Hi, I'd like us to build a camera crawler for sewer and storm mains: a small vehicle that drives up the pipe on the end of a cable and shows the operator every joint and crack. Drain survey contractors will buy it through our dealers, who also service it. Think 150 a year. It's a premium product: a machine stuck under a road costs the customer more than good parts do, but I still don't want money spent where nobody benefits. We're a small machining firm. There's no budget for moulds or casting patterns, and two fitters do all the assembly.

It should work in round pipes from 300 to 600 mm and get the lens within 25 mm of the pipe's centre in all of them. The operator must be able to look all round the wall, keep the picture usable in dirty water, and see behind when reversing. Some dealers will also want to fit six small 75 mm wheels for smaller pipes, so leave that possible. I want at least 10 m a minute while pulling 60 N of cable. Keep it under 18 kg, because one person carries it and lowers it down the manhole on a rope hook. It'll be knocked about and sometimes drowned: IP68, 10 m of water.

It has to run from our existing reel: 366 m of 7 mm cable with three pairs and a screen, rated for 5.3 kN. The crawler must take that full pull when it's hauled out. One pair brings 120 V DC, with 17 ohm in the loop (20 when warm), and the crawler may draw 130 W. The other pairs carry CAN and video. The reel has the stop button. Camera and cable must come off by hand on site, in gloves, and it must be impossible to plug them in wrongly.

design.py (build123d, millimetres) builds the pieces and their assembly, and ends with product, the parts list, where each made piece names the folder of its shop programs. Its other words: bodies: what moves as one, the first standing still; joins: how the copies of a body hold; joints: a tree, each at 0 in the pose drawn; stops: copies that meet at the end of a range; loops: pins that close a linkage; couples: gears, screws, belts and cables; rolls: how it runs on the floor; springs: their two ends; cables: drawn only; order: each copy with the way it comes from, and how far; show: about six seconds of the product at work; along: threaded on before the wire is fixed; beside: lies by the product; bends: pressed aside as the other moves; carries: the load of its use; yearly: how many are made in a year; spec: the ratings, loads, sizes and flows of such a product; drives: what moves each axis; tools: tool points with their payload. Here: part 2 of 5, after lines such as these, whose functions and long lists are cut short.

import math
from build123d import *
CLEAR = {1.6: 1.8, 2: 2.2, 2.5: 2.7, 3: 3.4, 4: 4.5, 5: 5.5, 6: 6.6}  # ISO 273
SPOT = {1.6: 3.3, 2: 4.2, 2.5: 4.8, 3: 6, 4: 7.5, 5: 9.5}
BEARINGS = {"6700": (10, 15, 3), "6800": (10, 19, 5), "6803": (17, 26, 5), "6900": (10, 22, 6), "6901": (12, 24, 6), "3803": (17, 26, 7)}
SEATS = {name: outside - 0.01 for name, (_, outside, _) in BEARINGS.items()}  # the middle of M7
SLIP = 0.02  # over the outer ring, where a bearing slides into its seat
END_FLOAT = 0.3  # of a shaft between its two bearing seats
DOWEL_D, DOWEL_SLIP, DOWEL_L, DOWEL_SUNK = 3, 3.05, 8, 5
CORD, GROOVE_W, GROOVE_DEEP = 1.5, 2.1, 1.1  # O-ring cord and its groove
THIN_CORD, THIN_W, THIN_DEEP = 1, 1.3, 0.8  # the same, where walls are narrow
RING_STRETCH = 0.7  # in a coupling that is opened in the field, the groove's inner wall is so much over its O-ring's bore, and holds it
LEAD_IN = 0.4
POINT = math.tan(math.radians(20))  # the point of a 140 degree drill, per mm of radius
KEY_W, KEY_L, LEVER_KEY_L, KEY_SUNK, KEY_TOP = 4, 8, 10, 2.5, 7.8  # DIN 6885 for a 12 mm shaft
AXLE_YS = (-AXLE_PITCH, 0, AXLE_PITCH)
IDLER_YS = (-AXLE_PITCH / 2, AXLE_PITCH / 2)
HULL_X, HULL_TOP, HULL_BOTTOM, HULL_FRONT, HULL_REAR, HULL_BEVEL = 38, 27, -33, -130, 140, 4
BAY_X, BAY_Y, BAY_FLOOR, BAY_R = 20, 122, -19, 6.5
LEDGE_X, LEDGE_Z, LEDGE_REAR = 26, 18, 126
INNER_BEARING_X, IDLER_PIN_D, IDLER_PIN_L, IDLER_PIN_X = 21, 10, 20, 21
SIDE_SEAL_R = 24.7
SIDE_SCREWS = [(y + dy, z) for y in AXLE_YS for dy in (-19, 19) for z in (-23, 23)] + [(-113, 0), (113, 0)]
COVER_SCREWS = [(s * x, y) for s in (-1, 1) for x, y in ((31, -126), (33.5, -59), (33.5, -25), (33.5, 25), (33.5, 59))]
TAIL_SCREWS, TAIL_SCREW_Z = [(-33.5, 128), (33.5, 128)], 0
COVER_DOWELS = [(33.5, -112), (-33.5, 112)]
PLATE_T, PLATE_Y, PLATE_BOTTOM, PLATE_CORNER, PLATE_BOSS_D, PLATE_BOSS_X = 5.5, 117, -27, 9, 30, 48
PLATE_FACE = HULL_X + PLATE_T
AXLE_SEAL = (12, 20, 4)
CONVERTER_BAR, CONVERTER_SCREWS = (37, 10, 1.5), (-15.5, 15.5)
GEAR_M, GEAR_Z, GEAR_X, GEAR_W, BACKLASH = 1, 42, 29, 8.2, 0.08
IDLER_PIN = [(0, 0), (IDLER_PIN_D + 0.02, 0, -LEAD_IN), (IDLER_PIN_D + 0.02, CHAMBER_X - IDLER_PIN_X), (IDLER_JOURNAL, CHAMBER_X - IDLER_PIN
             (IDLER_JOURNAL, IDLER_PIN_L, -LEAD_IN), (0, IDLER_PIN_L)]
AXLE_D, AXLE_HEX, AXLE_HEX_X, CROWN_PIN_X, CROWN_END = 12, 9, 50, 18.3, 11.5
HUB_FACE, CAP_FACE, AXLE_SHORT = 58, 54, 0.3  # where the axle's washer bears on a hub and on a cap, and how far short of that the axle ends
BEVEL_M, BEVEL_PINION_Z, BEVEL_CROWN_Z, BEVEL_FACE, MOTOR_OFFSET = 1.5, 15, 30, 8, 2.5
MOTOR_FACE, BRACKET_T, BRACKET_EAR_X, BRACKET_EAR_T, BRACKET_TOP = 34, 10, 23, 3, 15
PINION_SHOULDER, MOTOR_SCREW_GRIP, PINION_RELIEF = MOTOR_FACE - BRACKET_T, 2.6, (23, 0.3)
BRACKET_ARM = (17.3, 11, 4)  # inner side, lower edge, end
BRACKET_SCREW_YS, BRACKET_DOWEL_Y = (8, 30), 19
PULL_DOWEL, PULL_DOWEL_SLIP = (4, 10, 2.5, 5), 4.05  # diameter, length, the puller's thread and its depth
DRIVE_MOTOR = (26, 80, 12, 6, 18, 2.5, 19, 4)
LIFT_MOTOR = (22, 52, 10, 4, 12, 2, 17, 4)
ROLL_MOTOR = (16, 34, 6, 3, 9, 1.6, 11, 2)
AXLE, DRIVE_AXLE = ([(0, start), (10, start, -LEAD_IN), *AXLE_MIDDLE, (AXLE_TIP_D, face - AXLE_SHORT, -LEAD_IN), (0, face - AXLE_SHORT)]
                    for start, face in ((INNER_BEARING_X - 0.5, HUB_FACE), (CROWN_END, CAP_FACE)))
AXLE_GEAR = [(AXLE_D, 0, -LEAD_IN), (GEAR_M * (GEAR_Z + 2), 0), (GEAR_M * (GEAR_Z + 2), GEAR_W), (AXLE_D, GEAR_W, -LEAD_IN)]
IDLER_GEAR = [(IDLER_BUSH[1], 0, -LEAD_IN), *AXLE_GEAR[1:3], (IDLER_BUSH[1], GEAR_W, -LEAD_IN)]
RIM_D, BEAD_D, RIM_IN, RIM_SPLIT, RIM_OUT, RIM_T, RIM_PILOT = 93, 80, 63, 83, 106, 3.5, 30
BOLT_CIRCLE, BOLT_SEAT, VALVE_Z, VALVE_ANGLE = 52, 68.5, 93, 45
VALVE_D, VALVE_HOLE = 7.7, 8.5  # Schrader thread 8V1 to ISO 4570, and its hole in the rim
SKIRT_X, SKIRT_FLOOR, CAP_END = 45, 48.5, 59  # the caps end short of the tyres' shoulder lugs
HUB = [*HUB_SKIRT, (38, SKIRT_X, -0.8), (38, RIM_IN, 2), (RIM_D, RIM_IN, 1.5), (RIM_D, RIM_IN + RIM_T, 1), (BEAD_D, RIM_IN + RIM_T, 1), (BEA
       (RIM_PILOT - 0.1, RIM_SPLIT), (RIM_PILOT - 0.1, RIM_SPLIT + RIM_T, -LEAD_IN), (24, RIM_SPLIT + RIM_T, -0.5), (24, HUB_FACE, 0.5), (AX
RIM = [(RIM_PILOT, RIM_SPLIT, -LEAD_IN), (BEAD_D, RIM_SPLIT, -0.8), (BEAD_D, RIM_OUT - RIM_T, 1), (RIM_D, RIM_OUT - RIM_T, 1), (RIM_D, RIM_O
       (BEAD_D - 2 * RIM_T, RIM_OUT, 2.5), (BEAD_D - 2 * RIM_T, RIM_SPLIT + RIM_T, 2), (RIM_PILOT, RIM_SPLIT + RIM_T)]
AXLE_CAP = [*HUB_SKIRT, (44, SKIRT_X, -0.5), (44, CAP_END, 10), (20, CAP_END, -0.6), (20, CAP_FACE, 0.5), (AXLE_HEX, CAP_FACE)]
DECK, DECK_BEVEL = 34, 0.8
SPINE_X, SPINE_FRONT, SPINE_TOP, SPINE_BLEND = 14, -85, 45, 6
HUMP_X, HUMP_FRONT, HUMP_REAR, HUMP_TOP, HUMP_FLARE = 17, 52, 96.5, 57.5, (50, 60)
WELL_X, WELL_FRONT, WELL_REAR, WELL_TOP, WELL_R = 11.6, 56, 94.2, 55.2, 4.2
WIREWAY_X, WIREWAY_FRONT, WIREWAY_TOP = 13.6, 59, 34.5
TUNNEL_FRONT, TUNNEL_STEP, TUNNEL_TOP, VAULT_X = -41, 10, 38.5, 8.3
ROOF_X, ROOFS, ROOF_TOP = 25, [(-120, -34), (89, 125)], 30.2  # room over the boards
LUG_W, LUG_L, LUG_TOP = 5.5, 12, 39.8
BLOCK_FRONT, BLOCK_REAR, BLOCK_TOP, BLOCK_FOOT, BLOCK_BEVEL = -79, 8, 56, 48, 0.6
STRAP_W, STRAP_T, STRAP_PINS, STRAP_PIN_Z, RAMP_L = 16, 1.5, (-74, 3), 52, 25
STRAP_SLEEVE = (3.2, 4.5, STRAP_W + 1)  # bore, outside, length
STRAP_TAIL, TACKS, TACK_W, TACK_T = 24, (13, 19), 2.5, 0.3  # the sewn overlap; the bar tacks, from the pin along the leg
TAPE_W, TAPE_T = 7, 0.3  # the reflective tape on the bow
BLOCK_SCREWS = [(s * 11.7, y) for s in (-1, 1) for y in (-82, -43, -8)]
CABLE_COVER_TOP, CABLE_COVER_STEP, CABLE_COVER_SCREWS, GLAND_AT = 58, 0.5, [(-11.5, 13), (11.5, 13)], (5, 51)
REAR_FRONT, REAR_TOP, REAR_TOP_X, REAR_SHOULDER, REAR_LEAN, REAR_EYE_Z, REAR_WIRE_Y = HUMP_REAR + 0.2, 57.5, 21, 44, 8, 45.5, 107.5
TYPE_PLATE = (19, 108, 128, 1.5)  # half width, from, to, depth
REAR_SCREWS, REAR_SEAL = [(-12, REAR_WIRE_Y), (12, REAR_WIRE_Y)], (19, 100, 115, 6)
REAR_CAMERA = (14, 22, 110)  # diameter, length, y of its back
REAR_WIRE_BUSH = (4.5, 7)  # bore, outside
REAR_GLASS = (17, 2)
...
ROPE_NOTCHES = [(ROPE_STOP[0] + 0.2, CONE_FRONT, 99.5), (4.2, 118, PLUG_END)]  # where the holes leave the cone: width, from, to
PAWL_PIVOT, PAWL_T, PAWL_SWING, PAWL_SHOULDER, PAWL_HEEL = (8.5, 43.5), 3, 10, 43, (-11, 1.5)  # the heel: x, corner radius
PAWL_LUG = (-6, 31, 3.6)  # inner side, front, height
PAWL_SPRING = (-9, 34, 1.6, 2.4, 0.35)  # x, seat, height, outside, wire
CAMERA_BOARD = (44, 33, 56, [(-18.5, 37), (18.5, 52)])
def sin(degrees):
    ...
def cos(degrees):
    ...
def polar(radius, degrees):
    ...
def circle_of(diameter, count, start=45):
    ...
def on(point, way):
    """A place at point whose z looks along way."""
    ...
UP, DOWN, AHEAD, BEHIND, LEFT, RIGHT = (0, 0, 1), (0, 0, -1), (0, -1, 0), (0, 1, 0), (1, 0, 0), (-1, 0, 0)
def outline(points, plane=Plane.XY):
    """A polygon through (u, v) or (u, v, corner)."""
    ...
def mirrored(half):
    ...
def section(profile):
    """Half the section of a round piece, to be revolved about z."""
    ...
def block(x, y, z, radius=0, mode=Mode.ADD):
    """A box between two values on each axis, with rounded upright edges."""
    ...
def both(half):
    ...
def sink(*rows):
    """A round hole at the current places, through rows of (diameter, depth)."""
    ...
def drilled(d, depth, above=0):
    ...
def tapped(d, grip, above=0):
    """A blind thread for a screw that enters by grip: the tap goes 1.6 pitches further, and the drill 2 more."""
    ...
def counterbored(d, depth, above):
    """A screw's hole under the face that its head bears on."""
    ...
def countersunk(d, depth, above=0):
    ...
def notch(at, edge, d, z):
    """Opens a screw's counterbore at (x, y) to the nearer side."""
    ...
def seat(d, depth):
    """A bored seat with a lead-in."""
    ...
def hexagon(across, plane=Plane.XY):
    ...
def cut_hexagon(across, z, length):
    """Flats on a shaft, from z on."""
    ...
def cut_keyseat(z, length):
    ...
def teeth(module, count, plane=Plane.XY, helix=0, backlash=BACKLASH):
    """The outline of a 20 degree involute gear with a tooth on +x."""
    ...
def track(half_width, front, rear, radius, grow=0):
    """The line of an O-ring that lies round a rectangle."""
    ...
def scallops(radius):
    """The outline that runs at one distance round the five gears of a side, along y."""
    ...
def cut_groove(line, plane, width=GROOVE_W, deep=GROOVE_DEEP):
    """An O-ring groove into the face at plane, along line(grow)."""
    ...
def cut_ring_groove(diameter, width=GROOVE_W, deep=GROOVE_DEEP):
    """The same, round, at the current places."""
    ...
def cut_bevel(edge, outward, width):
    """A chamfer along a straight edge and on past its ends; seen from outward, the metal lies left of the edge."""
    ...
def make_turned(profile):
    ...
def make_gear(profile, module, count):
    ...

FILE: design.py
def make_side_plate():
    """Its z runs outward from the middle of the hull, its x downward."""
    with BuildPart() as plate:
        edge = [(-HULL_TOP, -PLATE_Y, 2), (-PLATE_BOTTOM, -PLATE_Y, -PLATE_CORNER), (-PLATE_BOTTOM, PLATE_Y, -PLATE_CORNER), (-HULL_TOP, PLATE_Y, 2)]
        extrude(outline(edge, Plane.XY.offset(HULL_X)), PLATE_T, dir=UP)
        with Locations(*[(0, y, PLATE_FACE) for y in AXLE_YS]):
            Cylinder(PLATE_BOSS_D / 2, PLATE_BOSS_X - PLATE_FACE, align=(Align.CENTER, Align.CENTER, Align.MIN))
        with Locations(*[on((0, y, HULL_X), DOWN) for y in AXLE_YS]):
            seat(BEARINGS["6901"][1] + SLIP, BEARINGS["6901"][2] + END_FLOAT)  # the bearing in the hull locates the axle, and this one floats
            Hole(AXLE_SEAL[1] / 2, PLATE_BOSS_X - HULL_X)
        with Locations(*[(0, y, PLATE_BOSS_X) for y in AXLE_YS]):
            seat(AXLE_SEAL[1], 1)
        with Locations(*[on((0, y, HULL_X), DOWN) for y in IDLER_YS]):
            seat(IDLER_PIN_D, 3.5)  # the idler pins locate the plate
        cut_groove(lambda grow: scallops(SIDE_SEAL_R + grow), Plane((0, 0, HULL_X), LEFT, DOWN))
        with Locations(*[(-z, y, PLATE_FACE - 3.1) for y, z in SIDE_SCREWS]):
            counterbored(3, PLATE_T, 3.1)
    return plate.part


def make_axle(profile=AXLE):
    end = profile[-1][1]
    with BuildPart() as axle:
        revolve(section(profile), Axis.Z)
        cut_hexagon(AXLE_HEX - 0.05, AXLE_HEX_X, end - AXLE_HEX_X)
        cut_keyseat(GEAR_X + GEAR_W / 2, KEY_L)
        with Locations((0, 0, end)):
            tapped(6, 10.1)
    return axle.part


def make_drive_axle():
    with BuildPart() as axle:
        add(make_axle(DRIVE_AXLE))
        with Locations(on((5, 0, CROWN_PIN_X), LEFT)):
            Hole(1.5, 10)  # for the crown's pin
    return axle.part


def make_axle_gear():
    with BuildPart() as gear:
        add(make_gear(AXLE_GEAR, GEAR_M, GEAR_Z))
        block((0, KEY_TOP), both(KEY_W / 2), (0, GEAR_W), mode=Mode.SUBTRACT)
    return gear.part


def make_idler_gear():
    return make_gear(IDLER_GEAR, GEAR_M, GEAR_Z)


def make_idler_pin():
    return make_turned(IDLER_PIN)


def make_motor_bracket():
    """Carries a wheel motor and the bearing of its pinion. About the motor's face."""
    (inner, lower, end), seat_deep = BRACKET_ARM, BEARINGS["3803"][2]
    side, ear, top = BAY_X - 0.05, LEDGE_X - 0.1, LEDGE_Z + BRACKET_EAR_T
    with BuildPart() as bracket:
        half = [(side, BAY_FLOOR + 1, -2), (side, LEDGE_Z), (ear, LEDGE_Z), (ear, top), (inner, top), (inner, BRACKET_TOP, 3.2)]
        extrude(outline(mirrored(half)), BRACKET_T, dir=DOWN)
        # Two arms reach along the ledge past the mesh, and take the tooth force between their screws
        for way in (-1, 1):
            arm = [(side, lower), *half[1:5], (inner, lower)]
            extrude(outline([(way * x, y) for x, y in arm], Plane.XY.offset(-BRACKET_T)), PINION_SHOULDER - end, dir=DOWN)
        with Locations(on((MOTOR_OFFSET, 0, -BRACKET_T), DOWN)):
            seat(BEARINGS["3803"][1] + SLIP, seat_deep)
            Hole(PINION_RELIEF[0] / 2, seat_deep + PINION_RELIEF[1])
            Hole(DRIVE_MOTOR[2] / 2 + 0.01, BRACKET_T)
        with Locations(*[on((MOTOR_OFFSET + x, y, -MOTOR_SCREW_GRIP), DOWN) for x, y in circle_of(*DRIVE_MOTOR[6:])]):
            sink((6, -0.4), (6, -0.2), (CLEAR[2.5], 1.45), (CLEAR[2.5], BRACKET_T))  # countersunk for M2.5
        with Locations(*[on((x, top, y - MOTOR_FACE), BEHIND) for x in both(BRACKET_EAR_X) for y in BRACKET_SCREW_YS]):
            Hole(CLEAR[3] / 2, BRACKET_EAR_T)
        with Locations(*[on((x, top, BRACKET_DOWEL_Y - MOTOR_FACE), BEHIND) for x in both(BRACKET_EAR_X)]):
            Hole(PULL_DOWEL_SLIP / 2, BRACKET_EAR_T)
    return bracket.part


def make_converter_bar():
    """Holds the converter down on the hull's floor.."""
    length, width, thickness = CONVERTER_BAR
    with BuildPart() as bar:
        block(both(length / 2), both(width / 2), (0, thickness), 2)
        with Locations(*[(x, 0, thickness) for x in CONVERTER_SCREWS]):
            Hole(CLEAR[3] / 2, thickness)
    return bar.part


# ======== Wheels


def make_hub():
    with BuildPart() as hub:
        revolve(section(HUB), Axis.Z)
        extrude(hexagon(AXLE_HEX, Plane.XY.offset(SKIRT_FLOOR)), HUB_FACE - SKIRT_FLOOR, mode=Mode.SUBTRACT)
        with Locations(*[on((x, y, BOLT_SEAT), DOWN) for x, y in circle_of(BOLT_CIRCLE, 4, 0)]):
            counterbored(5, RIM_SPLIT - BOLT_SEAT, BOLT_SEAT - RIM_IN)
    return hub.part


def make_rim():
    with BuildPart() as rim:
        revolve(section(RIM), Axis.Z)
        with Locations(*[(x, y, RIM_SPLIT + RIM_T) for x, y in circle_of(BOLT_CIRCLE, 4, 0)]):
            Hole(CLEAR[5] / 2, RIM_T)
        with Locations(on((*polar(BEAD_D / 2, VALVE_ANGLE), VALVE_Z), (*polar(1, VALVE_ANGLE), 0))):
            Hole(VALVE_HOLE / 2, RIM_T + 1)
    return rim.part


def make_axle_cap():
    with BuildPart() as cap:
        revolve(section(AXLE_CAP), Axis.Z)
        extrude(hexagon(AXLE_HEX, Plane.XY.offset(SKIRT_FLOOR)), CAP_FACE - SKIRT_FLOOR, mode=Mode.SUBTRACT)
    return cap.part


# ======== Top cover and what stands on it


DECK_EDGES = [((-HULL_X, FRONT_PIVOT[0] - 10), (-HULL_X, HULL_FRONT)), ((-HULL_X, HULL_FRONT), (HULL_X, HULL_FRONT)), ((HULL_X, HULL_FRONT), (HULL_X, FRONT_PIVOT[0] - 10))]


def make_top_cover():
    with BuildPart() as cover:
        block(both(HULL_X), (HULL_FRONT, HULL_REAR), (HULL_TOP, DECK), 2.5)
        for edge in DECK_EDGES:
            cut_bevel([(*end, DECK) for end in edge], UP, DECK_BEVEL)
        # The spine runs into the lift's housing, with a blend at its foot
        half = [(SPINE_X, SPINE_FRONT, 2), (SPINE_X, HUMP_FLARE[0]), (HUMP_X, HUMP_FLARE[1]), (HUMP_X, HUMP_REAR)]
        extrude(outline(mirrored(half), Plane.XY.offset(DECK)), HUMP_TOP - DECK, dir=UP)
        fillet([e for e in cover.edges().filter_by_position(Axis.Z, DECK, DECK) if abs(e.center().X) <= HUMP_X and SPINE_FRONT - 1 < e.center().Y < HUMP_REAR - 1], SPINE_BLEND)
        block(both(HULL_X), (HULL_FRONT, HUMP_FRONT), (SPINE_TOP, HUMP_TOP), mode=Mode.SUBTRACT)
        for side in (-1, 1):
            block(sorted((side * HUMP_X, side * HULL_X)), (HUMP_FLARE[1], HULL_REAR), (DECK, SPINE_TOP), WELL_R, Mode.SUBTRACT)  # for the bearing cap
            # Each front link lies in a notch beside its lug
            block(sorted((side * (LUG_X - LUG_W), side * LUG_X)), (FRONT_PIVOT[0] - LUG_L / 2, FRONT_PIVOT[0] + LUG_L / 2), (DECK, LUG_TOP))
            with Locations(on((side * LUG_X, *FRONT_PIVOT), (-side, 0, 0))):
                sink((2 * FRONT_EYE + 1, 0), (2 * FRONT_EYE + 1, HULL_X - LUG_X))
        # Room for the boards and the lift's drive
        for roof in ROOFS:
            block(both(ROOF_X), roof, (HULL_TOP, ROOF_TOP), BAY_R, Mode.SUBTRACT)
        block(both(VAULT_X), (TUNNEL_FRONT, WELL_FRONT), (HULL_TOP, TUNNEL_TOP), WELL_R, Mode.SUBTRACT)
        block(both(WELL_X), (TUNNEL_FRONT, WELL_REAR), (HULL_TOP, WIREWAY_TOP), WELL_R, Mode.SUBTRACT)
        block(both(WELL_X), (TUNNEL_STEP, WELL_REAR), (HULL_TOP, TUNNEL_TOP), WELL_R, Mode.SUBTRACT)
        block(both(WIREWAY_X), (WIREWAY_FRONT, WELL_REAR), (HULL_TOP, WIREWAY_TOP), WELL_R, Mode.SUBTRACT)
        block(both(WELL_X), (WELL_FRONT, WELL_REAR), (HULL_TOP, WELL_TOP), WELL_R, Mode.SUBTRACT)
        with Locations(*[on((x, y, HULL_TOP), DOWN) for x, y in GUIDE_SCREWS]):
            tapped(2.5, 4.5)
        with Locations(*[on((x, y, HULL_TOP), DOWN) for x, y in GUIDE_DOWELS + COVER_DOWELS]):
            drilled(DOWEL_SLIP, 3.6)
        with Locations((0, REAR_WIRE_Y, DECK)):
            Hole(REAR_WIRE_BUSH[1] / 2, DECK - HULL_TOP)
        with Locations(*[(x, y, DECK - 3.2) for x, y in COVER_SCREWS]):
            counterbored(3, DECK - HULL_TOP, 3.2)
        for x, y in COVER_SCREWS:
            if y < HULL_FRONT + 5:  # the front screws lie in notches
                block((x - SPOT[3] / 2, x + SPOT[3] / 2), (HULL_FRONT, y), (DECK - 3.2, DECK), mode=Mode.SUBTRACT)
        with Locations(*[(x, y, DECK) for x, y in TAIL_SCREWS + REAR_SCREWS]):
            Hole(CLEAR[3] / 2, DECK - HULL_TOP)
        with Locations(*[(x, y, SPINE_TOP) for x, y in BLOCK_SCREWS]):
            tapped(2.5, 5)
        with Locations(*[(x, y, SPINE_TOP) for x, y in CABLE_COVER_SCREWS]):
            tapped(2, 3)
        with Locations(on((GLAND_AT[0], HUMP_FRONT, GLAND_AT[1]), AHEAD)):
            Hole(4, WELL_FRONT - HUMP_FRONT + 1)  # M8 x 1 for the gland
        for side in (-1, 1):
            way = (side, 0, 0)
            with Locations(on((side * HUMP_X, *REAR_PIVOT), way)):
                bore = SEATS["6800"]
                sink((CAP_RECESS, 0), (CAP_RECESS, THIN_DEEP), (bore + 0.4, THIN_DEEP), (bore, THIN_DEEP + 0.2), (bore, HUMP_X - WELL_X))
            with Locations(*[on((side * HUMP_X, REAR_PIVOT[0] + y, REAR_PIVOT[1] + z), way) for y, z in CAP_SCREWS]):
                tapped(2.5, 2.9)
            with Locations(on((side * LUG_X, *FRONT_PIVOT), way)):
                sink((4, 0), (4, LUG_W))  # M4
    return cover.part


def make_rear_block():
    with BuildPart() as rear:
        front = [(-HULL_X, DECK), (HULL_X, DECK), (HULL_X, REAR_SHOULDER), (REAR_TOP_X, REAR_TOP), (-REAR_TOP_X, REAR_TOP), (-HULL_X, REAR_SHOULDER)]
        extrude(outline(front, Plane.XZ.offset(-REAR_FRONT)), HULL_REAR - REAR_FRONT, dir=BEHIND)
        extrude(outline([(HULL_REAR, DECK + 2), (HULL_REAR, REAR_TOP), (HULL_REAR - REAR_LEAN, REAR_TOP)], Plane.YZ), HULL_X, both=True, mode=Mode.SUBTRACT)
        block(both(TYPE_PLATE[0]), TYPE_PLATE[1:3], (REAR_TOP - TYPE_PLATE[3], REAR_TOP), 2.2, Mode.SUBTRACT)
        # The rear camera behind its window
        diameter, length, back = REAR_CAMERA
        with Locations(on((0, HULL_REAR, REAR_EYE_Z), BEHIND)):
            glass = HULL_REAR - back - length
            sink((REAR_GLASS[0] + 1, 0), (REAR_GLASS[0] + 1, glass), (diameter + 0.1, glass), (diameter + 0.1, HULL_REAR - back), (8, HULL_REAR - back))
            drilled(8, HULL_REAR - FILL_VALVE_AT[1] + 2)
        with Locations(on((0, REAR_WIRE_Y, DECK), DOWN)):
            drilled(5, REAR_EYE_Z - DECK - 2)
        cut_groove(lambda grow: track(REAR_SEAL[0], -REAR_SEAL[2], -REAR_SEAL[1], REAR_SEAL[3], grow), Plane((0, 0, DECK), LEFT, DOWN))
        with Locations(*[on((x, y, DECK), DOWN) for x, y in REAR_SCREWS + TAIL_SCREWS]):
            tapped(3, 6.2)
        with Locations((*FILL_VALVE_AT, REAR_TOP)):
            Hole(2.5, REAR_TOP - REAR_EYE_Z)  # M5 for the fill valve
    return rear.part


BLOCK_EDGES = [((-SPINE_X, BLOCK_REAR, BLOCK_TOP), (-SPINE_X, BLOCK_FRONT, BLOCK_TOP)), ((SPINE_X, BLOCK_FRONT, BLOCK_TOP), (SPINE_X, BLOCK_REAR, BLOCK_TOP))]


def make_strap_block():
    with BuildPart() as holder:
        block(both(SPINE_X), (SPINE_FRONT, BLOCK_REAR), (SPINE_TOP, BLOCK_FOOT))
        block(both(SPINE_X), (BLOCK_FRONT, BLOCK_REAR), (BLOCK_FOOT, BLOCK_TOP))
        for edge in BLOCK_EDGES:
            cut_bevel(edge, UP, BLOCK_BEVEL)
        for end, pin, way in ((BLOCK_FRONT, STRAP_PINS[0], 1), (BLOCK_REAR, STRAP_PINS[1], -1)):
            foot = pin + way * 5
            ramp = [(end, BLOCK_FOOT), (foot, BLOCK_FOOT), (foot + way * RAMP_L, BLOCK_TOP), (end, BLOCK_TOP)]
            extrude(outline(ramp, Plane.YZ), STRAP_SLEEVE[2] / 2, both=True, mode=Mode.SUBTRACT)
            with Locations(on((1 - SPINE_X, pin, STRAP_PIN_Z), RIGHT)):
                countersunk(3, SPINE_X, 1)
            with Locations(on((SPINE_X, pin, STRAP_PIN_Z), LEFT)):
                Hole(1.5, SPINE_X)  # M3
        with Locations(*[(x, y, BLOCK_FOOT) for x, y in BLOCK_SCREWS]):
            counterbored(2.5, BLOCK_FOOT - SPINE_TOP, BLOCK_TOP - BLOCK_FOOT)
        for screw in BLOCK_SCREWS:
            notch(screw, SPINE_X, 2.5, (BLOCK_FOOT, BLOCK_TOP))
    return holder.part


def make_cable_cover():
    with BuildPart() as cover:
        ends = (BLOCK_REAR + 0.2, HUMP_FRONT - 0.2)
        block(both(SPINE_X), ends, (SPINE_TOP, BLOCK_FOOT), 1)
        block(both(SPINE_X - CABLE_COVER_STEP), ends, (BLOCK_FOOT, CABLE_COVER_TOP), 1)
        block(both(SPINE_X - 2), (19, HUMP_FRONT + 5), (SPINE_TOP, CABLE_COVER_TOP - 1.6), 3.2, Mode.SUBTRACT)
        with BuildSketch(Plane.XY.offset(SPINE_TOP)):
            with Locations((GLAND_AT[0], 33)):
                SlotOverall(20, 10, rotation=90)
        extrude(amount=CABLE_COVER_TOP - SPINE_TOP, mode=Mode.SUBTRACT)
        with Locations(*[(x, y, BLOCK_FOOT) for x, y in CABLE_COVER_SCREWS]):
            counterbored(2, BLOCK_FOOT - SPINE_TOP, CABLE_COVER_TOP - BLOCK_FOOT)
        for screw in CABLE_COVER_SCREWS:
            notch(screw, SPINE_X, 2, (BLOCK_FOOT, CABLE_COVER_TOP))
    return cover.part


STRAP_EYE, STRAP_BOW, STRAP_LEAN, STRAP_BACK = STRAP_SLEEVE[1] / 2, 29, 62, 82  # inner radii; the two legs' angles to the deck
STRAP_CLOSE, STRAP_PLY = 35, STRAP_T + 0.05  # the angle at which an eye closes, and from a leg's middle to its tail's

def strap_run():
    """The webbing from end to end: the start, its heading, and rows of (straight, inner radius, turn to the right)."""
    eye, bow, kink = STRAP_EYE + STRAP_T / 2, STRAP_BOW + STRAP_T / 2, 1.5 * STRAP_T
    a = Vector(STRAP_PINS[0], STRAP_PIN_Z) + Vector(*polar(eye, STRAP_LEAN + 90))
    b = Vector(STRAP_PINS[1], STRAP_PIN_Z) + Vector(*polar(eye, 90 - STRAP_BACK))
    gap = b - a - Vector(*polar(bow, 90 - STRAP_BACK)) + Vector(*polar(bow, STRAP_LEAN + 90))
    rise = (gap.X * sin(STRAP_BACK) + gap.Y * cos(STRAP_BACK)) / sin(STRAP_LEAN + STRAP_BACK)
    fall = (gap.X * sin(STRAP_LEAN) - gap.Y * cos(STRAP_LEAN)) / sin(STRAP_LEAN + STRAP_BACK)
    slant = (2 * eye - STRAP_PLY - (eye + kink) * (1 - cos(STRAP_CLOSE))) / sin(STRAP_CLOSE)
    reach = (eye + kink) * sin(STRAP_CLOSE) + slant * cos(STRAP_CLOSE) + STRAP_TAIL
    start = a + Vector(*polar(reach, STRAP_LEAN)) + Vector(*polar(STRAP_PLY, STRAP_LEAN - 90))
    wrap = 180 + STRAP_CLOSE
    return start, STRAP_LEAN + 180, [(STRAP_TAIL, STRAP_T, -STRAP_CLOSE), (slant, STRAP_EYE, wrap), (rise, STRAP_BOW, STRAP_LEAN + STRAP_BACK), (fall, STRAP_EYE, wrap),
                                     (slant, STRAP_T, -STRAP_CLOSE), (STRAP_TAIL, 0, 0)]


def make_strap():
    start, heading, rows = strap_run()
    with BuildPart() as strap:
        with BuildSketch(Plane.YZ):
            with BuildLine():
                for shift in both(STRAP_T / 2):
                    at, way = start + Vector(*polar(shift, heading + 90)), heading
                    for straight, radius, turn in rows:
                        at = PolarLine(at, straight, way) @ 1
                        if turn:
                            at, way = JernArc(at, polar(1, way), radius + STRAP_T / 2 + (shift if turn > 0 else -shift), -turn) @ 1, way - turn
                Line(at, at - Vector(*polar(STRAP_T, way + 90)))
                Line(*[start + Vector(*polar(shift, heading + 90)) for shift in both(STRAP_T / 2)])
            make_face()
        extrude(amount=STRAP_W / 2, both=True)
    return strap.part


def make_reflective_tape():
    """It lies on the outside of the bow."""
    rise = strap_run()[2][2][0]
    centre = Vector(STRAP_PINS[0], STRAP_PIN_Z) + Vector(*polar(rise, STRAP_LEAN)) + Vector(*polar(STRAP_EYE - STRAP_BOW, STRAP_LEAN + 90))
    with BuildPart() as tape:
        with BuildSketch(Plane((0, centre.X, centre.Y), (0, *polar(1, 90 - STRAP_BACK)), (0, *polar(1, -STRAP_BACK)))):
            with Locations((STRAP_BOW + STRAP_T + TAPE_T / 2, 0)):
                Rectangle(TAPE_T, TAPE_W)
        revolve(axis=Axis((0, centre.X, centre.Y), LEFT), revolution_arc=STRAP_LEAN + STRAP_BACK)
    return tape.part


def make_bar_tack():
    across, through = STRAP_W / 2, (STRAP_T + STRAP_PLY) / 2
    with BuildPart() as tack:
        block(both(across + TACK_T), both(through + TACK_T), both(TACK_W / 2), TACK_T)
        block(both(across), both(through), both(TACK_W / 2), mode=Mode.SUBTRACT)
    return tack.part


# ======== Tether


def pawl_lug_end():
    """Where the pawl's heel meets the lug, once its nose is clear of the nut."""
    (x, y), (heel, radius) = PAWL_PIVOT, PAWL_HEEL
    return round(y + (heel + radius - x) * sin(PAWL_SWING) + (PAWL_SHOULDER + radius - y) * cos(PAWL_SWING) - radius, 2)


def flatted(play, radius, plane):
    """The section of the plug's spigot, or of its seat; the flat is on +y."""
    with BuildSketch(plane) as sketch:
        Circle(SPIGOT_D / 2 + play)
        with Locations((0, SPIGOT_FLAT + play)):
            Rectangle(SPIGOT_D, SPIGOT_D, align=(Align.CENTER, Align.MIN), mode=Mode.SUBTRACT)
        if radius:
            fillet([v for v in sketch.vertices() if v.Y > 1], radius)
    return sketch.sketch


def make_tether_socket():
    width, height, thickness = TETHER_FLANGE
    top, (inner, front, rise) = TETHER_BLOCK / 2, PAWL_LUG
    with BuildPart() as socket:
        revolve(section(TETHER_SOCKET), Axis.Z)
        with BuildSketch():
            Circle(width)
            RectangleRounded(width, height, 3, mode=Mode.SUBTRACT)
        extrude(amount=thickness, mode=Mode.SUBTRACT)
        with BuildSketch(Plane.XY.offset(thickness)):
            Circle(width)
            Rectangle(TETHER_BLOCK, TETHER_BLOCK, mode=Mode.SUBTRACT)
        extrude(amount=TETHER_BLOCK_END - thickness, mode=Mode.SUBTRACT)
        block((-inner, top), (top, top + rise), (front, pawl_lug_end()))
        x, seat_z, lift, outside, _ = PAWL_SPRING
        with Locations((-x, top + lift, pawl_lug_end())):
            Hole(outside / 2 + 0.05, pawl_lug_end() - seat_z)
        with Locations(on((-PAWL_PIVOT[0], top, PAWL_PIVOT[1]), BEHIND)):
            tapped(3, 4)
        with Locations(*[(x, y, thickness) for x, y in TETHER_SCREWS]):
            Hole(CLEAR[5] / 2, thickness)
        extrude(flatted(0.06, 2.1, Plane.XY.offset(TETHER_FACE)), TETHER_FACE - TETHER_MATE + 0.2, dir=DOWN, mode=Mode.SUBTRACT)
        with Locations((0, 0, TETHER_FACE)):
            cut_ring_groove(TETHER_SEAL + RING_STRETCH + GROOVE_W)
    return socket.part


def make_tether_plug():
    with BuildPart() as plug:
        revolve(section(TETHER_PLUG), Axis.Z)
        with BuildSketch(Plane.XY.offset(TETHER_MATE)):
            with Locations((0, SPIGOT_D / 2)):
                Rectangle(SPIGOT_D, SPIGOT_D / 2)
            add(flatted(0, 2.5, Plane.XY), mode=Mode.SUBTRACT)
        extrude(amount=TETHER_FACE - TETHER_MATE, mode=Mode.SUBTRACT)
        with Locations((0, 0, PLUG_END)):
            sink((12, 0), (12, GLAND_THREAD), (10.5, GLAND_THREAD), (10.5, GLAND_THREAD + 3), (0, GLAND_THREAD + 3 + POINT * 10.5 / 2))  # M12 x 1.5 for the tether's gland
    return plug.part


def make_tether_nut():
    with BuildPart() as nut:
        revolve(section(TETHER_NUT), Axis.Z)
        with BuildSketch(Plane.XY.offset(FLUTE_START)):
            with PolarLocations(TETHER_NUT_D / 2 + 3, NUT_FLUTES):
                Circle(5.2)
        extrude(amount=TETHER_NUT[2][1] - FLUTE_START, mode=Mode.SUBTRACT)
        with BuildSketch(Plane.XY.offset(NUT_FRONT)):
            with PolarLocations(TETHER_NUT_D / 2, NUT_NOTCHES):
                Rectangle(10, NUT_NOTCH[0])
        extrude(amount=NUT_NOTCH[1], mode=Mode.SUBTRACT)  # for the pawl
    return nut.part


def make_tether_cone():
    """Screwed on the plug, it takes the pull of the two towing ropes."""
    with BuildPart() as cone:
        revolve(section(TETHER_CONE), Axis.Z)
        with Locations(*[on((x, 0, ROPE_SEAT), DOWN) for x in both(ROPE_X)]):
            sink((ROPE_STOP[0] + 0.2, CONE_FRONT - ROPE_SEAT), (ROPE_STOP[0] + 0.2, 0), (ROPE_D + 0.3, 0), (ROPE_D + 0.3, PLUG_END - ROPE_SEAT))
        for width, start, end in ROPE_NOTCHES:
            with BuildSketch(Plane.XY.offset(start)):
                with PolarLocations(ROPE_X + 5, 2):
                    SlotCenterToCenter(10, width)
            extrude(amount=end - start, mode=Mode.SUBTRACT)
    return cone.part


def make_pawl():
    """The nut ratchets under its ramp as it is tightened; the steep face, square to the pivot, stops it coming loose until the lever is pressed."""
    heel, radius = PAWL_HEEL
    nose = [(3, NUT_FRONT - 0.8), (-0.5, NUT_FRONT + NUT_NOTCH[1]), (-2, NUT_FRONT - 1, 1.1)]
    lever = [(PAWL_LUG[0] + 0.6, PAWL_SHOULDER, 1.1), (PAWL_LUG[0] + 0.6, 26, 2), (-0.5, 26, 2), (0.5, 37.5, 5)]
    with BuildPart() as pawl:
        extrude(outline([*nose, (heel, NUT_FRONT - 2, radius), (heel, PAWL_SHOULDER, radius), *lever, (13, 39, 4), (13, NUT_FRONT - 2, 4)]), PAWL_T, dir=UP)
        with Locations((*PAWL_PIVOT, PAWL_T)):
            Hole(2, PAWL_T)
    return pawl.part


def make_pawl_spring():
    _, seat_y, _, outside, wire = PAWL_SPRING
    return make_tube(outside - 2 * wire, outside, PAWL_SHOULDER - seat_y)


# ======== Lift


def make_lead_screw():
    """Its z is the hull's y."""
    with BuildPart() as screw:
        revolve(section(LEAD_SCREW), Axis.Z)
        with Locations(on((COLLAR_D / 2, 0, LEAD_SET_SCREW), LEFT)):
            Hole(1.5, COLLAR_D / 2 - 1)  # M3
    return screw.part


def make_lead_nut():
    """Its z runs along the screw; the rods turn on its two pins."""
    with BuildPart() as nut:
        block(both(LEVER_W / 2), both(NUT_H / 2), both(NUT_L / 2))
        with Locations(*[on((side * LEVER_W / 2, 0, 0), (side, 0, 0)) for side in (-1, 1)]):
            Cylinder(ROD_PIN_D / 2, ROD_X + ROD_T - LEVER_W / 2, align=(Align.CENTER, Align.CENTER, Align.MIN))
        with Locations((0, 0, NUT_L / 2)):
            Hole(LEAD_D / 2, NUT_L)  # Tr8 x 1.5
    return nut.part


def make_lift_rod():
    with BuildPart() as rod:
        with BuildSketch() as side:
            with Locations((0, 0), (ROD_L, 0)):
                Circle(ROD_EYE)
            Rectangle(ROD_L, ROD_W, align=(Align.MIN, Align.CENTER))
            fillet([v for v in side.vertices() if abs(abs(v.Y) - ROD_W / 2) < 0.01], 4.2)
        extrude(amount=ROD_T)
        with Locations((0, 0, ROD_T), (ROD_L, 0, ROD_T)):
            Hole(ROD_PIN_D / 2 + 0.025, ROD_T)
    return rod.part


def make_lift_lever():
    """It points along +x."""
    flank = math.degrees(math.acos((LEVER_HUB_R - LEVER_TIP_R) / LEVER_R))
    with BuildPart() as lever:
        with BuildSketch():
            Circle(LEVER_HUB_R)
            with Locations((LEVER_R, 0)):
                Circle(LEVER_TIP_R)
            (x0, y0), (x1, y1) = polar(LEVER_HUB_R, flank), polar(LEVER_TIP_R, flank)
            add(outline([(x0, -y0), (LEVER_R + x1, -y1), (LEVER_R + x1, y1), (x0, y0)]))
        extrude(amount=LEVER_W / 2, both=True)
        with Locations((0, 0, LEVER_W / 2), on((0, 0, -LEVER_W / 2), DOWN)):
            seat(12, LEVER_W / 2)
        block((0, KEY_TOP), both(KEY_W / 2), both(LEVER_W / 2), mode=Mode.SUBTRACT)
        with Locations((LEVER_R, 0, LEVER_W / 2)):
            Hole(ROD_PIN_D / 2, LEVER_W)
    return lever.part


def make_lift_shaft():
    """Its keyseat is on +x."""
    with BuildPart() as shaft:
        revolve(section(LIFT_SHAFT), Axis.Z)
        for start in (CRANK_X, -LIFT_HEX_END):
            cut_hexagon(CRANK_HEX - 0.05, start, LIFT_HEX_END - CRANK_X)
        cut_keyseat(0, LEVER_KEY_L)
        with Locations((0, 0, LIFT_END), on((0, 0, -LIFT_END), DOWN)):
            tapped(4, 6.3)
    return shaft.part


def make_nut_guide():
    """Bears the lead screw at both ends, and keeps the rods on their pins."""
    with BuildPart() as guide:
        block(both(GUIDE_X), (GUIDE_FRONT, GUIDE_REAR), (GUIDE_BOTTOM, GUIDE_TOP))
        block(both(GUIDE_X), (GUIDE_FRONT, NUT_STOP), (GUIDE_TOP, GUIDE_HOUSING_TOP))
        (y0, y1), (y2, y3) = GUIDE_EARS
        half = [(GUIDE_FLANGE_X, GUIDE_FRONT), (GUIDE_FLANGE_X, y0 - 2, 4.2), (GUIDE_EAR_X, y0 + 1), (GUIDE_EAR_X, y1, 2), (GUIDE_X, y1, 4.2), (GUIDE_X, y2, 4.2), (GUIDE_EAR_X, y2, 2),
                (GUIDE_EAR_X, y3, 2), (GUIDE_X, y3, 4.2), (GUIDE_X, GUIDE_REAR)]
        extrude(outline(mirrored(half), Plane.XY.offset(GUIDE_FLANGE_Z)), HULL_TOP - GUIDE_FLANGE_Z, dir=UP)
        for slot in ((NUT_STOP, POST[0]), (POST[1], GUIDE_REAR + 2 * GUIDE_R)):
            block(both(GUIDE_SLOT_X), slot, (GUIDE_FLOOR, GUIDE_TOP), GUIDE_R, Mode.SUBTRACT)
        # The rods pass on each side of the post
        block(both(GUIDE_X), GUIDE_GAP, (POST_TOP, GUIDE_TOP), mode=Mode.SUBTRACT)
        for side in (-1, 1):
            block(sorted((side * POST_X, side * GUIDE_X)), GUIDE_GAP, (GUIDE_GAP_FLOOR, GUIDE_TOP), mode=Mode.SUBTRACT)
        with Locations(on((0, GUIDE_FRONT, LEAD_Z), AHEAD)):
            Hole(LEAD_BUSH[3] / 2 + 0.1, COLLAR_REAR + LEAD_BUSH[4] - GUIDE_FRONT)
            Hole(LEAD_BUSH[1] / 2, NUT_STOP - GUIDE_FRONT)
            Hole(TAIL_BUSH[1] / 2, POST[1] - GUIDE_FRONT)
        with Locations(*[on((x, GUIDE_FRONT, LEAD_Z + z), AHEAD) for x, z in LIFT_PLATE_SCREWS]):
            tapped(3, 6)
        with Locations(on((0, LEAD_SET_SCREW, GUIDE_BOTTOM), DOWN)):
            Hole(CLEAR[3] / 2, LEAD_Z - GUIDE_BOTTOM)  # for the key of the set screw
        with Locations(*[(x, y, HULL_TOP) for x, y in GUIDE_SCREWS]):
            Hole(CLEAR[2.5] / 2, HULL_TOP - GUIDE_FLANGE_Z)
        with Locations(*[(x, y, HULL_TOP) for x, y in GUIDE_DOWELS]):
            drilled(DOWEL_D, DOWEL_SUNK + 1)
    return guide.part


def make_lift_motor_plate():
    """About the motor's face; z runs toward the lead screw, y downward."""
    with BuildPart() as plate:
        with BuildSketch() as face:
            Circle(LIFT_MOTOR[0] / 2 + 0.4)
            with Locations((0, -LIFT_PLATE_SCREWS[0][1])):
                RectangleRounded(2 * GUIDE_FLANGE_X, 6, 2)
            fillet([v for v in face.vertices() if 5 < abs(v.X) < 12 and -0.01 < v.Y < 7.01], 1.6)
        extrude(amount=LIFT_PLATE_T)
        with Locations((0, 0, LIFT_PLATE_T)):
            Hole(LIFT_MOTOR[2] / 2 + 0.01, LIFT_PLATE_T)
        with Locations(*[(x, y, LIFT_PLATE_T - 0.2) for x, y in circle_of(*LIFT_MOTOR[6:])]):
            countersunk(2, LIFT_PLATE_T, 0.2)
        with Locations(*[(x, -z, LIFT_PLATE_T) for x, z in LIFT_PLATE_SCREWS]):
            Hole(CLEAR[3] / 2, LIFT_PLATE_T)
    return plate.part


def make_bearing_cap():
    """Its y runs along the hull."""
    with BuildPart() as cap:
        block(both(CAP_SIZE[1] / 2), both(CAP_SIZE[0] / 2), (0, CAP_T), 2.5)
        with Locations((0, 0, CAP_T)):
            seat(LIFT_SEAL[1], LIFT_SEAL[2])
            Hole(7, CAP_T)
        with Locations(*[(z, y, CAP_T - 0.9) for y, z in CAP_SCREWS]):
            countersunk(2.5, CAP_T, 0.9)
    return cap.part


def make_crank():
    thickness = REAR_LINK_X - CRANK_X
    with BuildPart() as crank:
        with BuildSketch():
            Circle(8)
            with Locations((CRANK_ARM / 2, 0)):
                SlotCenterToCenter(CRANK_ARM, 12)
        extrude(amount=thickness)
        extrude(hexagon(CRANK_HEX), thickness, mode=Mode.SUBTRACT)
        with Locations((CRANK_ARM, 0, thickness)):
            Cylinder(PEG_D / 2 - 0.02, PEG_L, align=(Align.CENTER, Align.CENTER, Align.MIN))
        with Locations((CRANK_ARM, 0, thickness + PEG_L)):
            Hole(2.5, thickness + PEG_L)  # M5
    return crank.part


def cut_pivot(x, thickness):
    """A seat for the bush, and a recess for the screw's head in the outer face."""
    with Locations((x, 0, thickness)):
        sink((PIVOT_HEAD_D + 0.5, 0), (PIVOT_HEAD_D + 0.5, PIVOT_HEAD_H + 0.1), (PIVOT_BUSH[1], PIVOT_HEAD_H + 0.1), (PIVOT_BUSH[1], thickness - LEAD_IN), (PIVOT_BUSH[1] + 2 * LEAD_IN, thickness))


def make_front_link():
    """From its lower pivot along x; z runs outward. Turned end for end it serves the other side."""
    low, high = FRONT_BAR
    with BuildPart() as link:
        with BuildSketch() as side:
            with Locations((0, 0), (LINK, 0)):
                Circle(FRONT_EYE)
            x, y = polar(FRONT_EYE, 110)
            knee = x + (high - y) / math.tan(math.radians(20))
            add(outline([(0, low), (LINK, low), (LINK - x, y), (LINK - knee, high, 10), (knee, high, 10), (x, y)]))
            fillet([v for v in side.vertices() if abs(v.Y - low) < 0.01], 4.2)
        extrude(amount=FRONT_LINK_T)
        for x in (0, LINK):
            cut_pivot(x, FRONT_LINK_T)
    return link.part


def make_rear_link(side=1):
    """From its lower pivot along x; z runs outward, and y (times side) to its upper edge."""
    low, high = REAR_BAR
    with BuildPart() as link:
        with BuildSketch():
            with Locations((LINK / 2, side * (low + high) / 2)):
                SlotCenterToCenter(LINK, high - low)
        extrude(amount=REAR_LINK_T)
        cut_pivot(LINK, REAR_LINK_T)
        with Locations((0, 0, REAR_LINK_T)):
            Hole(CLEAR[4] / 2, REAR_LINK_T)
        with Locations((CRANK_ARM, 0, REAR_LINK_T)):
            Hole(CLEAR[5] / 2, REAR_LINK_T)
        with Locations(*[on((x, 0, 0), DOWN) for x in (0, CRANK_ARM)]):
            seat(PEG_D, PEG_L + 0.2)
        with Locations(*[on((x, side * high, REAR_LINK_T / 2), (0, side, 0)) for x in BRIDGE_SCREWS]):
            tapped(2.5, 3.5)
    return link.part


def make_right_rear_link():
    return make_rear_link(1)


def make_left_rear_link():
    start, end, across, width = WIRE_GROOVE
    with BuildPart() as link:
        add(make_rear_link(-1))
        with BuildSketch():
            with Locations(((start + end) / 2, -across)):
                SlotOverall(end - start, width)
        extrude(amount=width, mode=Mode.SUBTRACT)  # the camera's lead lies here
        with Locations(*[on((x, -y, 0), DOWN) for x, y in STRIP_SCREWS]):
            tapped(2, 3.5)
    return link.part


def make_groove_cover():
    with BuildPart() as strip:
        block(STRIP, (-REAR_BAR[1], -REAR_BAR[0]), (0, STRIP_T), 2)
        with Locations(*[on((x, -y, 0), DOWN) for x, y in STRIP_SCREWS]):
            countersunk(2, STRIP_T)
    return strip.part


def make_link_bridge():
    """Its y runs along the links."""
    x = REAR_LINK_X + REAR_LINK_T
    with BuildPart() as bridge:
        half = [(x, BRIDGE[1], 3), (x, BRIDGE[0], 3), (x - 10, BRIDGE[0], 2), (x - 14, BRIDGE[0] + 18, 10)]
        extrude(outline(mirrored(half)), BRIDGE_T, dir=UP)
        with Locations(*[(s * (x - REAR_LINK_T / 2), y, BRIDGE_T) for s in (-1, 1) for y in BRIDGE_SCREWS]):
            Hole(CLEAR[2.5] / 2, BRIDGE_T)
    return bridge.part


def make_carrier():
    with BuildPart() as carrier:
        with BuildSketch(Plane.XZ.offset(-CARRIER_FRONT)):
            with Locations((0, -CAMERA_DROP)):
                Circle(CARRIER_X)
                Rectangle(2 * CARRIER_X, CARRIER_X, align=(Align.CENTER, Align.MIN), mode=Mode.SUBTRACT)
            add(outline(mirrored([(CARRIER_X, -CAMERA_DROP), (CARRIER_X, CARRIER_TOP, -2)])))
        extrude(amount=CARRIER_STEP - CARRIER_FRONT, dir=BEHIND)
        chamfer(carrier.faces().sort_by(Axis.Y)[0].edges(), CARRIER_BEVEL)
        block(both(CARRIER_REAR_X), (CARRIER_STEP, CARRIER_REAR), (CARRIER_FLOOR, CARRIER_TOP))
        # Room for the camera's wiring
        block(both(LID_SEAL[0] - 2), (LID_SEAL[1] + 2, LID_SEAL[2] - 2), (WIRING_FLOOR, CARRIER_TOP), LID_SEAL[3] - 2, Mode.SUBTRACT)
        cut_groove(lambda grow: track(*LID_SEAL, grow), Plane.XY.offset(CARRIER_TOP))
        with Locations(on((0, CARRIER_FRONT, -CAMERA_DROP), AHEAD)):
            seat(24, 17)
            cut_ring_groove(28.5)
        with Locations((0, 6.5, WIRING_FLOOR)):
            drilled(6, CAMERA_DROP - 2)
        with Locations(*[on((x, CARRIER_FRONT, z - CAMERA_DROP), AHEAD) for x, z in circle_of(SOCKET_SCREW_CIRCLE, 4)]):
            tapped(3, 6.2)
        with Locations(*[(x, y, CARRIER_TOP) for x, y in LID_SCREWS]):
            tapped(2.5, 5)
        with Locations((*ELBOW_AT, WIRING_FLOOR)):
            Hole(4.1, WIRING_FLOOR - CARRIER_FLOOR)  # for the lead's connector
        with Locations(*[on((x, y, CARRIER_FLOOR), DOWN) for x, y in BUFFERS]):
            tapped(BUFFER[2], BUFFER[2])
        for side in (-1, 1):
            with Locations(on((side * CARRIER_X, 0, 0), (side, 0, 0))):
                tapped(4, PIVOT_THREAD - 1)
            with Locations(on((side * CARRIER_X, 0, CARRIER_PORT_Z), (side, 0, 0))):
                drilled(3, 4)
            with Locations(on((side * CARRIER_REAR_X, *PIVOT_STEP), (side, 0, 0))):
                tapped(4, PIVOT_THREAD - 1)
    return carrier.part


def make_carrier_lid():
    with BuildPart() as lid:
        block(both(LID_X), LID_Y, (0, 3), 3)
        half = [(LID_X - 12, LID_Y[0], 3), (LID_X, LID_Y[0] + 12, 3), (LID_X, LID_Y[1] - 14, 3), (LID_X - 12, LID_Y[1], 3)]
        extrude(outline(mirrored(half), Plane.XY.offset(3)), LID_T - 3, dir=UP)
        chamfer(lid.faces().sort_by(Axis.Z)[-1].edges(), LID_BEVEL)
        with Locations(*[(x, y, 3) for x, y in LID_SCREWS]):
            Hole(CLEAR[2.5] / 2, 3)
    return lid.part


def make_camera_socket():
    with BuildPart() as socket:
        revolve(section(CAMERA_SOCKET), Axis.Z)
        with Locations((0, 0, COUPLING_FACE)):
            cut_ring_groove(COUPLING_SEAL + RING_STRETCH + GROOVE_W)
        with Locations(*[(x, y, COUPLING_FACE - 0.2) for x, y in circle_of(SOCKET_SCREW_CIRCLE, 4)]):
            countersunk(3, 6, 0.2)
        with Locations((*GUIDE_PIN_AT, COUPLING_FACE)):
            Hole(GUIDE_PIN[0] / 2, COUPLING_FACE - SOCKET_SEAT)  # the pin that clocks the camera
    return socket.part


def make_lock_ring():
    with BuildPart() as ring:
        revolve(section(LOCK_RING), Axis.Z)
        with BuildSketch(Plane.XY.offset(RING_BACK)) as grip:
            Circle(RING_D / 2)
            with PolarLocations(RING_LUG_D / 2, RING_LUGS, RING_TURN):
                Rectangle(10, RING_LUG_W)
            fillet([v for v in grip.vertices() if math.hypot(v.X, v.Y) < RING_D / 2 + 0.01], 2.2)
        extrude(amount=RING_FRONT - RING_BACK, mode=Mode.INTERSECT)
        vee = [(LATCH_NOSE_Y - RING_NOTCH, RING_FRONT), (LATCH_NOSE_Y, RING_FRONT - RING_NOTCH), (LATCH_NOSE_Y + RING_NOTCH, RING_FRONT)]
        groove = extrude(outline(vee, Plane.YZ), RING_D, dir=LEFT, mode=Mode.PRIVATE)
        with PolarLocations(0, RING_NOTCHES):
            add(groove, mode=Mode.SUBTRACT)
    return ring.part


# ======== Camera barrel and roll drive


BARREL_SCREWS = [on((s * BARREL_FLAT, BARREL_SCREW_RISE, BARREL_SCREW_Z), (s, 0, 0)) for s in (1, -1)]
BARREL_SCREWS += [on((0, s * BARREL_D / 2, BARREL_SCREW_Z), (0, s, 0)) for s in (1, -1)]
LATCH_SEAT = Location(Plane((BARREL_FLAT, -LATCH_DROP, BARREL_SCREW_Z), UP, LEFT))
ROLL_MOTOR_AT = polar(ROLL_CENTRES, ROLL_MOTOR_ANGLE)
ROLL_MOTOR_SCREWS = [(ROLL_MOTOR_AT[0] + x, ROLL_MOTOR_AT[1] + y) for x, y in circle_of(*ROLL_MOTOR[6:], ROLL_MOTOR_ANGLE + 90)]


def latch_window_end():
    """Where the foot of the ring's pawl meets the barrel, once its nose is clear of the ring."""
    front, half, radius, _ = LATCH_FOOT
    return round(BARREL_SCREW_Z + (front - radius) * cos(LATCH_SWING) - (LATCH_NOSE[1] - half + radius) * sin(LATCH_SWING) + radius, 2)


def cut_latch_window(floor, end):
    low, high = LATCH_WINDOW
    extrude(outline([(low, BARREL_BACK), (high, BARREL_BACK), (high, end, 1.6), (low, end, 1.6)], Plane.YZ.offset(floor)), BARREL_D / 2 - floor, dir=LEFT, mode=Mode.SUBTRACT)

def make_camera_base():
    with BuildPart() as base:
        revolve(section(CAMERA_BASE), Axis.Z)
        block(both(BASE_HUB_D / 2), (BASE_FLAT, BASE_HUB_D / 2), (BASE_FACE, BASE_FRONT), mode=Mode.SUBTRACT)  # the camera board lies here
        with Locations((*ROLL_MOTOR_AT, BASE_FRONT)):
            Hole(ROLL_MOTOR[0] / 2 + 0.2, ROLL_MOTOR[1] + 1)
        with Locations(Pos(*ROLL_MOTOR_AT, BASE_FACE) * Rot(0, 0, ROLL_MOTOR_ANGLE)):
            Box(ROLL_MOTOR[0], ROLL_MOTOR[0] + 0.4, BASE_FRONT - BASE_FACE, align=(Align.MIN, Align.CENTER, Align.MIN), mode=Mode.SUBTRACT)
        with Locations((0, BASE_WIRE_R, BASE_FRONT)):
            drilled(BASE_WIRE_D, 32)
        with Locations(*[(*polar(22, a), BASE_FRONT) for a in ROLL_PLATE_SCREWS]):
            tapped(3, 6.5)
        with Locations(*[on((-x, BASE_FLAT, z), BEHIND) for x, z in CAMERA_BOARD[3]]):
            tapped(2, 4.9)
        with Locations(on((*GUIDE_PIN_AT, COUPLING_FACE), DOWN)):
            drilled(GUIDE_PIN[0] + 0.1, GUIDE_PIN_DEEP)
        with Locations(*BARREL_SCREWS):
            tapped(2, 8)
        with Locations(LATCH_SEAT):
            tapped(3, 7)
        cut_latch_window(LATCH_POCKET_X, latch_window_end() + 0.3)
        with Locations(on((LATCH_SPRING[0], LATCH_NOSE_Y, BARREL_BACK), DOWN)):
            d, depth = LATCH_SPRING[2] + 0.1, LATCH_SPRING[1] - BARREL_BACK
            sink((d, 0), (d, depth), (0, depth + 0.3 * d))
    return base.part


def make_barrel():
    with BuildPart() as barrel:
        revolve(section(BARREL), Axis.Z)
        block(both(BARREL_FLAT), both(BARREL_D), (BARREL_BACK, BARREL_FRONT), mode=Mode.INTERSECT)
        with Locations(*BARREL_SCREWS):
            countersunk(2, 5)
        with Locations(LATCH_SEAT):
            Hole(1.6, 5)
        cut_latch_window(LATCH_POCKET_X, latch_window_end())
    return barrel.part


def make_ring_pawl():
    """The lock ring ratchets under its nose as it is tightened. Coming loose, the ring pushes the nose straight at the pivot, and is held until the lever is pressed down."""
    (x, y), (front, half, radius, deep) = LATCH_NOSE, LATCH_FOOT
    tip, top, rear = (x + 0.04, y, 0.3), -8.5, -4.4
    with BuildPart() as pawl:
        extrude(outline([(rear, 4.4, 4), (4.4, 4.4, 4), (4.4, -2.5, 2.2), (16, -2.5, 2.8), (16, top, 2.8), (tip[0] + y - top, top, 1), tip, (rear, y + rear - tip[0], 2.2)]), LATCH_T, dir=UP)
        extrude(outline([tip, (tip[0] + half, y - half), (front, y - half, radius), (front, y + half, radius), (tip[0] + half, y + half)]), deep, dir=DOWN)
        with Locations((0, 0, LATCH_T)):
            Hole(LATCH_HEAD[0] / 2 + 0.15, LATCH_HEAD[1])
            Hole(2, LATCH_T)
    return pawl.part


def make_ring_pawl_spring():
    _, seat_z, outside, wire = LATCH_SPRING
    return make_tube(outside - 2 * wire, outside, seat_z - BARREL_SCREW_Z - LATCH_FOOT[0])


def make_roll_spindle():
    with BuildPart() as spindle:
        revolve(section(SPINDLE), Axis.Z)
        with Locations((0, 0, SPINDLE_FRONT)):
            cut_ring_groove(11.5)
        with Locations(*[(x, y, SPINDLE_FRONT) for x, y in circle_of(SPINDLE_SCREW_CIRCLE, 4)]):
            tapped(3, 6)
        with Locations(on((10, 0, SPINDLE_VENT_Z), LEFT)):
            Hole(1, 8)
    return spindle.part


def make_roll_gear():
    return make_gear(ROLL_GEAR, ROLL_M, ROLL_GEAR_Z)


def make_roll_spacer():
    return make_turned(ROLL_SPACER)


def make_pinion(profile, module, count):
    """For a 3 mm motor shaft with a flat on +x."""
    with BuildPart() as pinion:
        extrude(teeth(module, count), profile[2][1], dir=UP)
        with BuildSketch():
            Circle(profile[0][0] / 2)
            with Locations((1.02, 0)):
                Rectangle(2, 4, align=(Align.MIN, Align.CENTER), mode=Mode.SUBTRACT)
        extrude(amount=profile[2][1], mode=Mode.SUBTRACT)
    return pinion.part


def make_roll_pinion():
    return make_pinion(ROLL_PINION, ROLL_M, ROLL_PINION_Z)


def make_roll_motor_plate():
    """Carries the roll motor and holds the bearings in.."""
    with BuildPart() as plate:
        with BuildSketch():
            Circle(BASE_HUB_D / 2 + 1)
            with Locations((0, BASE_FLAT - 2)):
                Rectangle(2 * BASE_HUB_D, BASE_HUB_D, align=(Align.CENTER, Align.MIN), mode=Mode.SUBTRACT)
        extrude(amount=ROLL_PLATE_T)
        with Locations((0, 0, ROLL_PLATE_T)):
            Hole(11.7, ROLL_PLATE_T)
        with Locations((*ROLL_MOTOR_AT, ROLL_PLATE_T)):
            Hole(ROLL_MOTOR[2] / 2 + 0.05, ROLL_PLATE_T)
        with Locations(*[(x, y, ROLL_PLATE_T - 1.7) for x, y in ROLL_MOTOR_SCREWS]):
            counterbored(1.6, ROLL_PLATE_T, 1.7)
        with Locations(*[(*polar(22, a), ROLL_PLATE_T) for a in ROLL_PLATE_SCREWS]):
            Hole(CLEAR[3] / 2, ROLL_PLATE_T)
    return plate.part


# ======== Fork

VALVE_SCREWS = [(VALVE_AT[0], VALVE_AT[1] + dz) for dz in both(VALVE_SCREW_STEP)]


def plug_room_seal(grow=0):
    return track(*PLUG_ROOM, 1.5 + grow)


def make_fork_base():
    with BuildPart() as base:
        block(both(FORK_X), (FORK_FRONT, FORK_REAR), both(FORK_Z))
        Cylinder(FORK_HOLLOW_R, 2 * FORK_Z, mode=Mode.SUBTRACT)  # the head swings through here
        block((WIPER_X, FORK_X + 5), (FORK_FRONT - 5, WIPER_FLOOR), both(WIPER_Z), mode=Mode.SUBTRACT)
        for z in both(WIPER_Z - 1.25):  # the cutter's radius in the recess's corners
            with BuildSketch(Plane.XZ.offset(-WIPER_FLOOR)):
                with Locations((WIPER_X + 1.25, z)):
                    Rectangle(2.5, 2.5)
                with Locations((WIPER_X + 2.5, z - math.copysign(1.25, z))):
                    Circle(2.5, mode=Mode.SUBTRACT)
            extrude(amount=WIPER_FLOOR - FORK_HOLLOW_R + 3)
        Cylinder(FORK_HOLLOW_R, 2 * FORK_Z, mode=Mode.SUBTRACT)
        # A scoop on the right keeps the view clear when the head looks back
        with Locations(SIGHT_AT):
            Sphere(SIGHT_R, mode=Mode.SUBTRACT)
        with Locations(on((0, FORK_REAR, 0), BEHIND)):
            seat(25.03, SPINDLE_FRONT - BARREL_FRONT - 0.5)
            drilled(6, FORK_REAR - FORK_WIRE_Y + 3)
        with Locations(*[on((x, SPINDLE_SCREW_Y, z), AHEAD) for x, z in circle_of(SPINDLE_SCREW_CIRCLE, 4)]):
            counterbored(3, 7, 12)
        # Room for the wires' plug, the way for wires and fill gas, the arms' dowels and the roll's magnet
        extrude(Plane.XY.offset(PLUG_FLOOR) * track(*PLUG_ROOM), FORK_Z - PLUG_FLOOR, dir=UP, mode=Mode.SUBTRACT)
        cut_groove(plug_room_seal, Plane.XY.offset(FORK_Z), THIN_W, THIN_DEEP)
        with Locations((0, FORK_WIRE_Y, PLUG_FLOOR)):
            drilled(ARM_WAY_D, PLUG_FLOOR - VALVE_AT[1] + 1.5)
        with Locations(*[on((x, y, s * FORK_Z), (0, 0, s)) for s in (-1, 1) for x, y in ARM_DOWELS]):
            drilled(DOWEL_D, ARM_DOWEL_SUNK + 1)
        with Locations(on((0, FORK_REAR, ROLL_MAGNET_R), BEHIND)):
            Hole(MAGNET[0] / 2 + 0.05, MAGNET[1])
        with Locations(*[on((x, y, s * FORK_Z), (0, 0, s)) for s in (-1, 1) for x, y in ARM_SCREWS]):
            tapped(2.5, 5.5)
        with Locations(*[on((x, y, -FORK_Z), DOWN) for x, y in BULGE_SCREWS]):
            tapped(3, 5.5)
        with Locations(*[on((x, WIPER_FLOOR, z), AHEAD) for x, z in WIPER_SCREWS]):
            tapped(2, 8 - WIPER_BAR[2])
        with BuildSketch(Plane.YZ.offset(FORK_X)):
            with Locations(VALVE_AT):
                SlotOverall(VALVE_PLATE[0] + 0.2, VALVE_PLATE[1] + 0.2, rotation=90)
        extrude(amount=-VALVE_PLATE[2], mode=Mode.SUBTRACT)
        with Locations(on((FORK_X - VALVE_PLATE[2], *VALVE_AT), LEFT)):
            Hole(VALVE_RECESS / 2, THIN_DEEP)
            tapped(5, VALVE_THREAD - VALVE_PLATE[2])
            Hole(1.25, FORK_X - VALVE_PLATE[2])
        with Locations(*[on((FORK_X - VALVE_PLATE[2], y, z), LEFT) for y, z in VALVE_SCREWS]):
            tapped(2, 3.5)
    return base.part


def crowned(crown):
    """The section of an arm."""
    with BuildSketch(Plane.XZ) as sketch:
        with BuildLine():
            Polyline((-FORK_X, ARM_EDGE), (-FORK_X, FORK_Z), (FORK_X, FORK_Z), (FORK_X, ARM_EDGE))
            ThreePointArc((FORK_X, ARM_EDGE), (0, crown), (-FORK_X, ARM_EDGE))
        make_face()
    return sketch.sketch
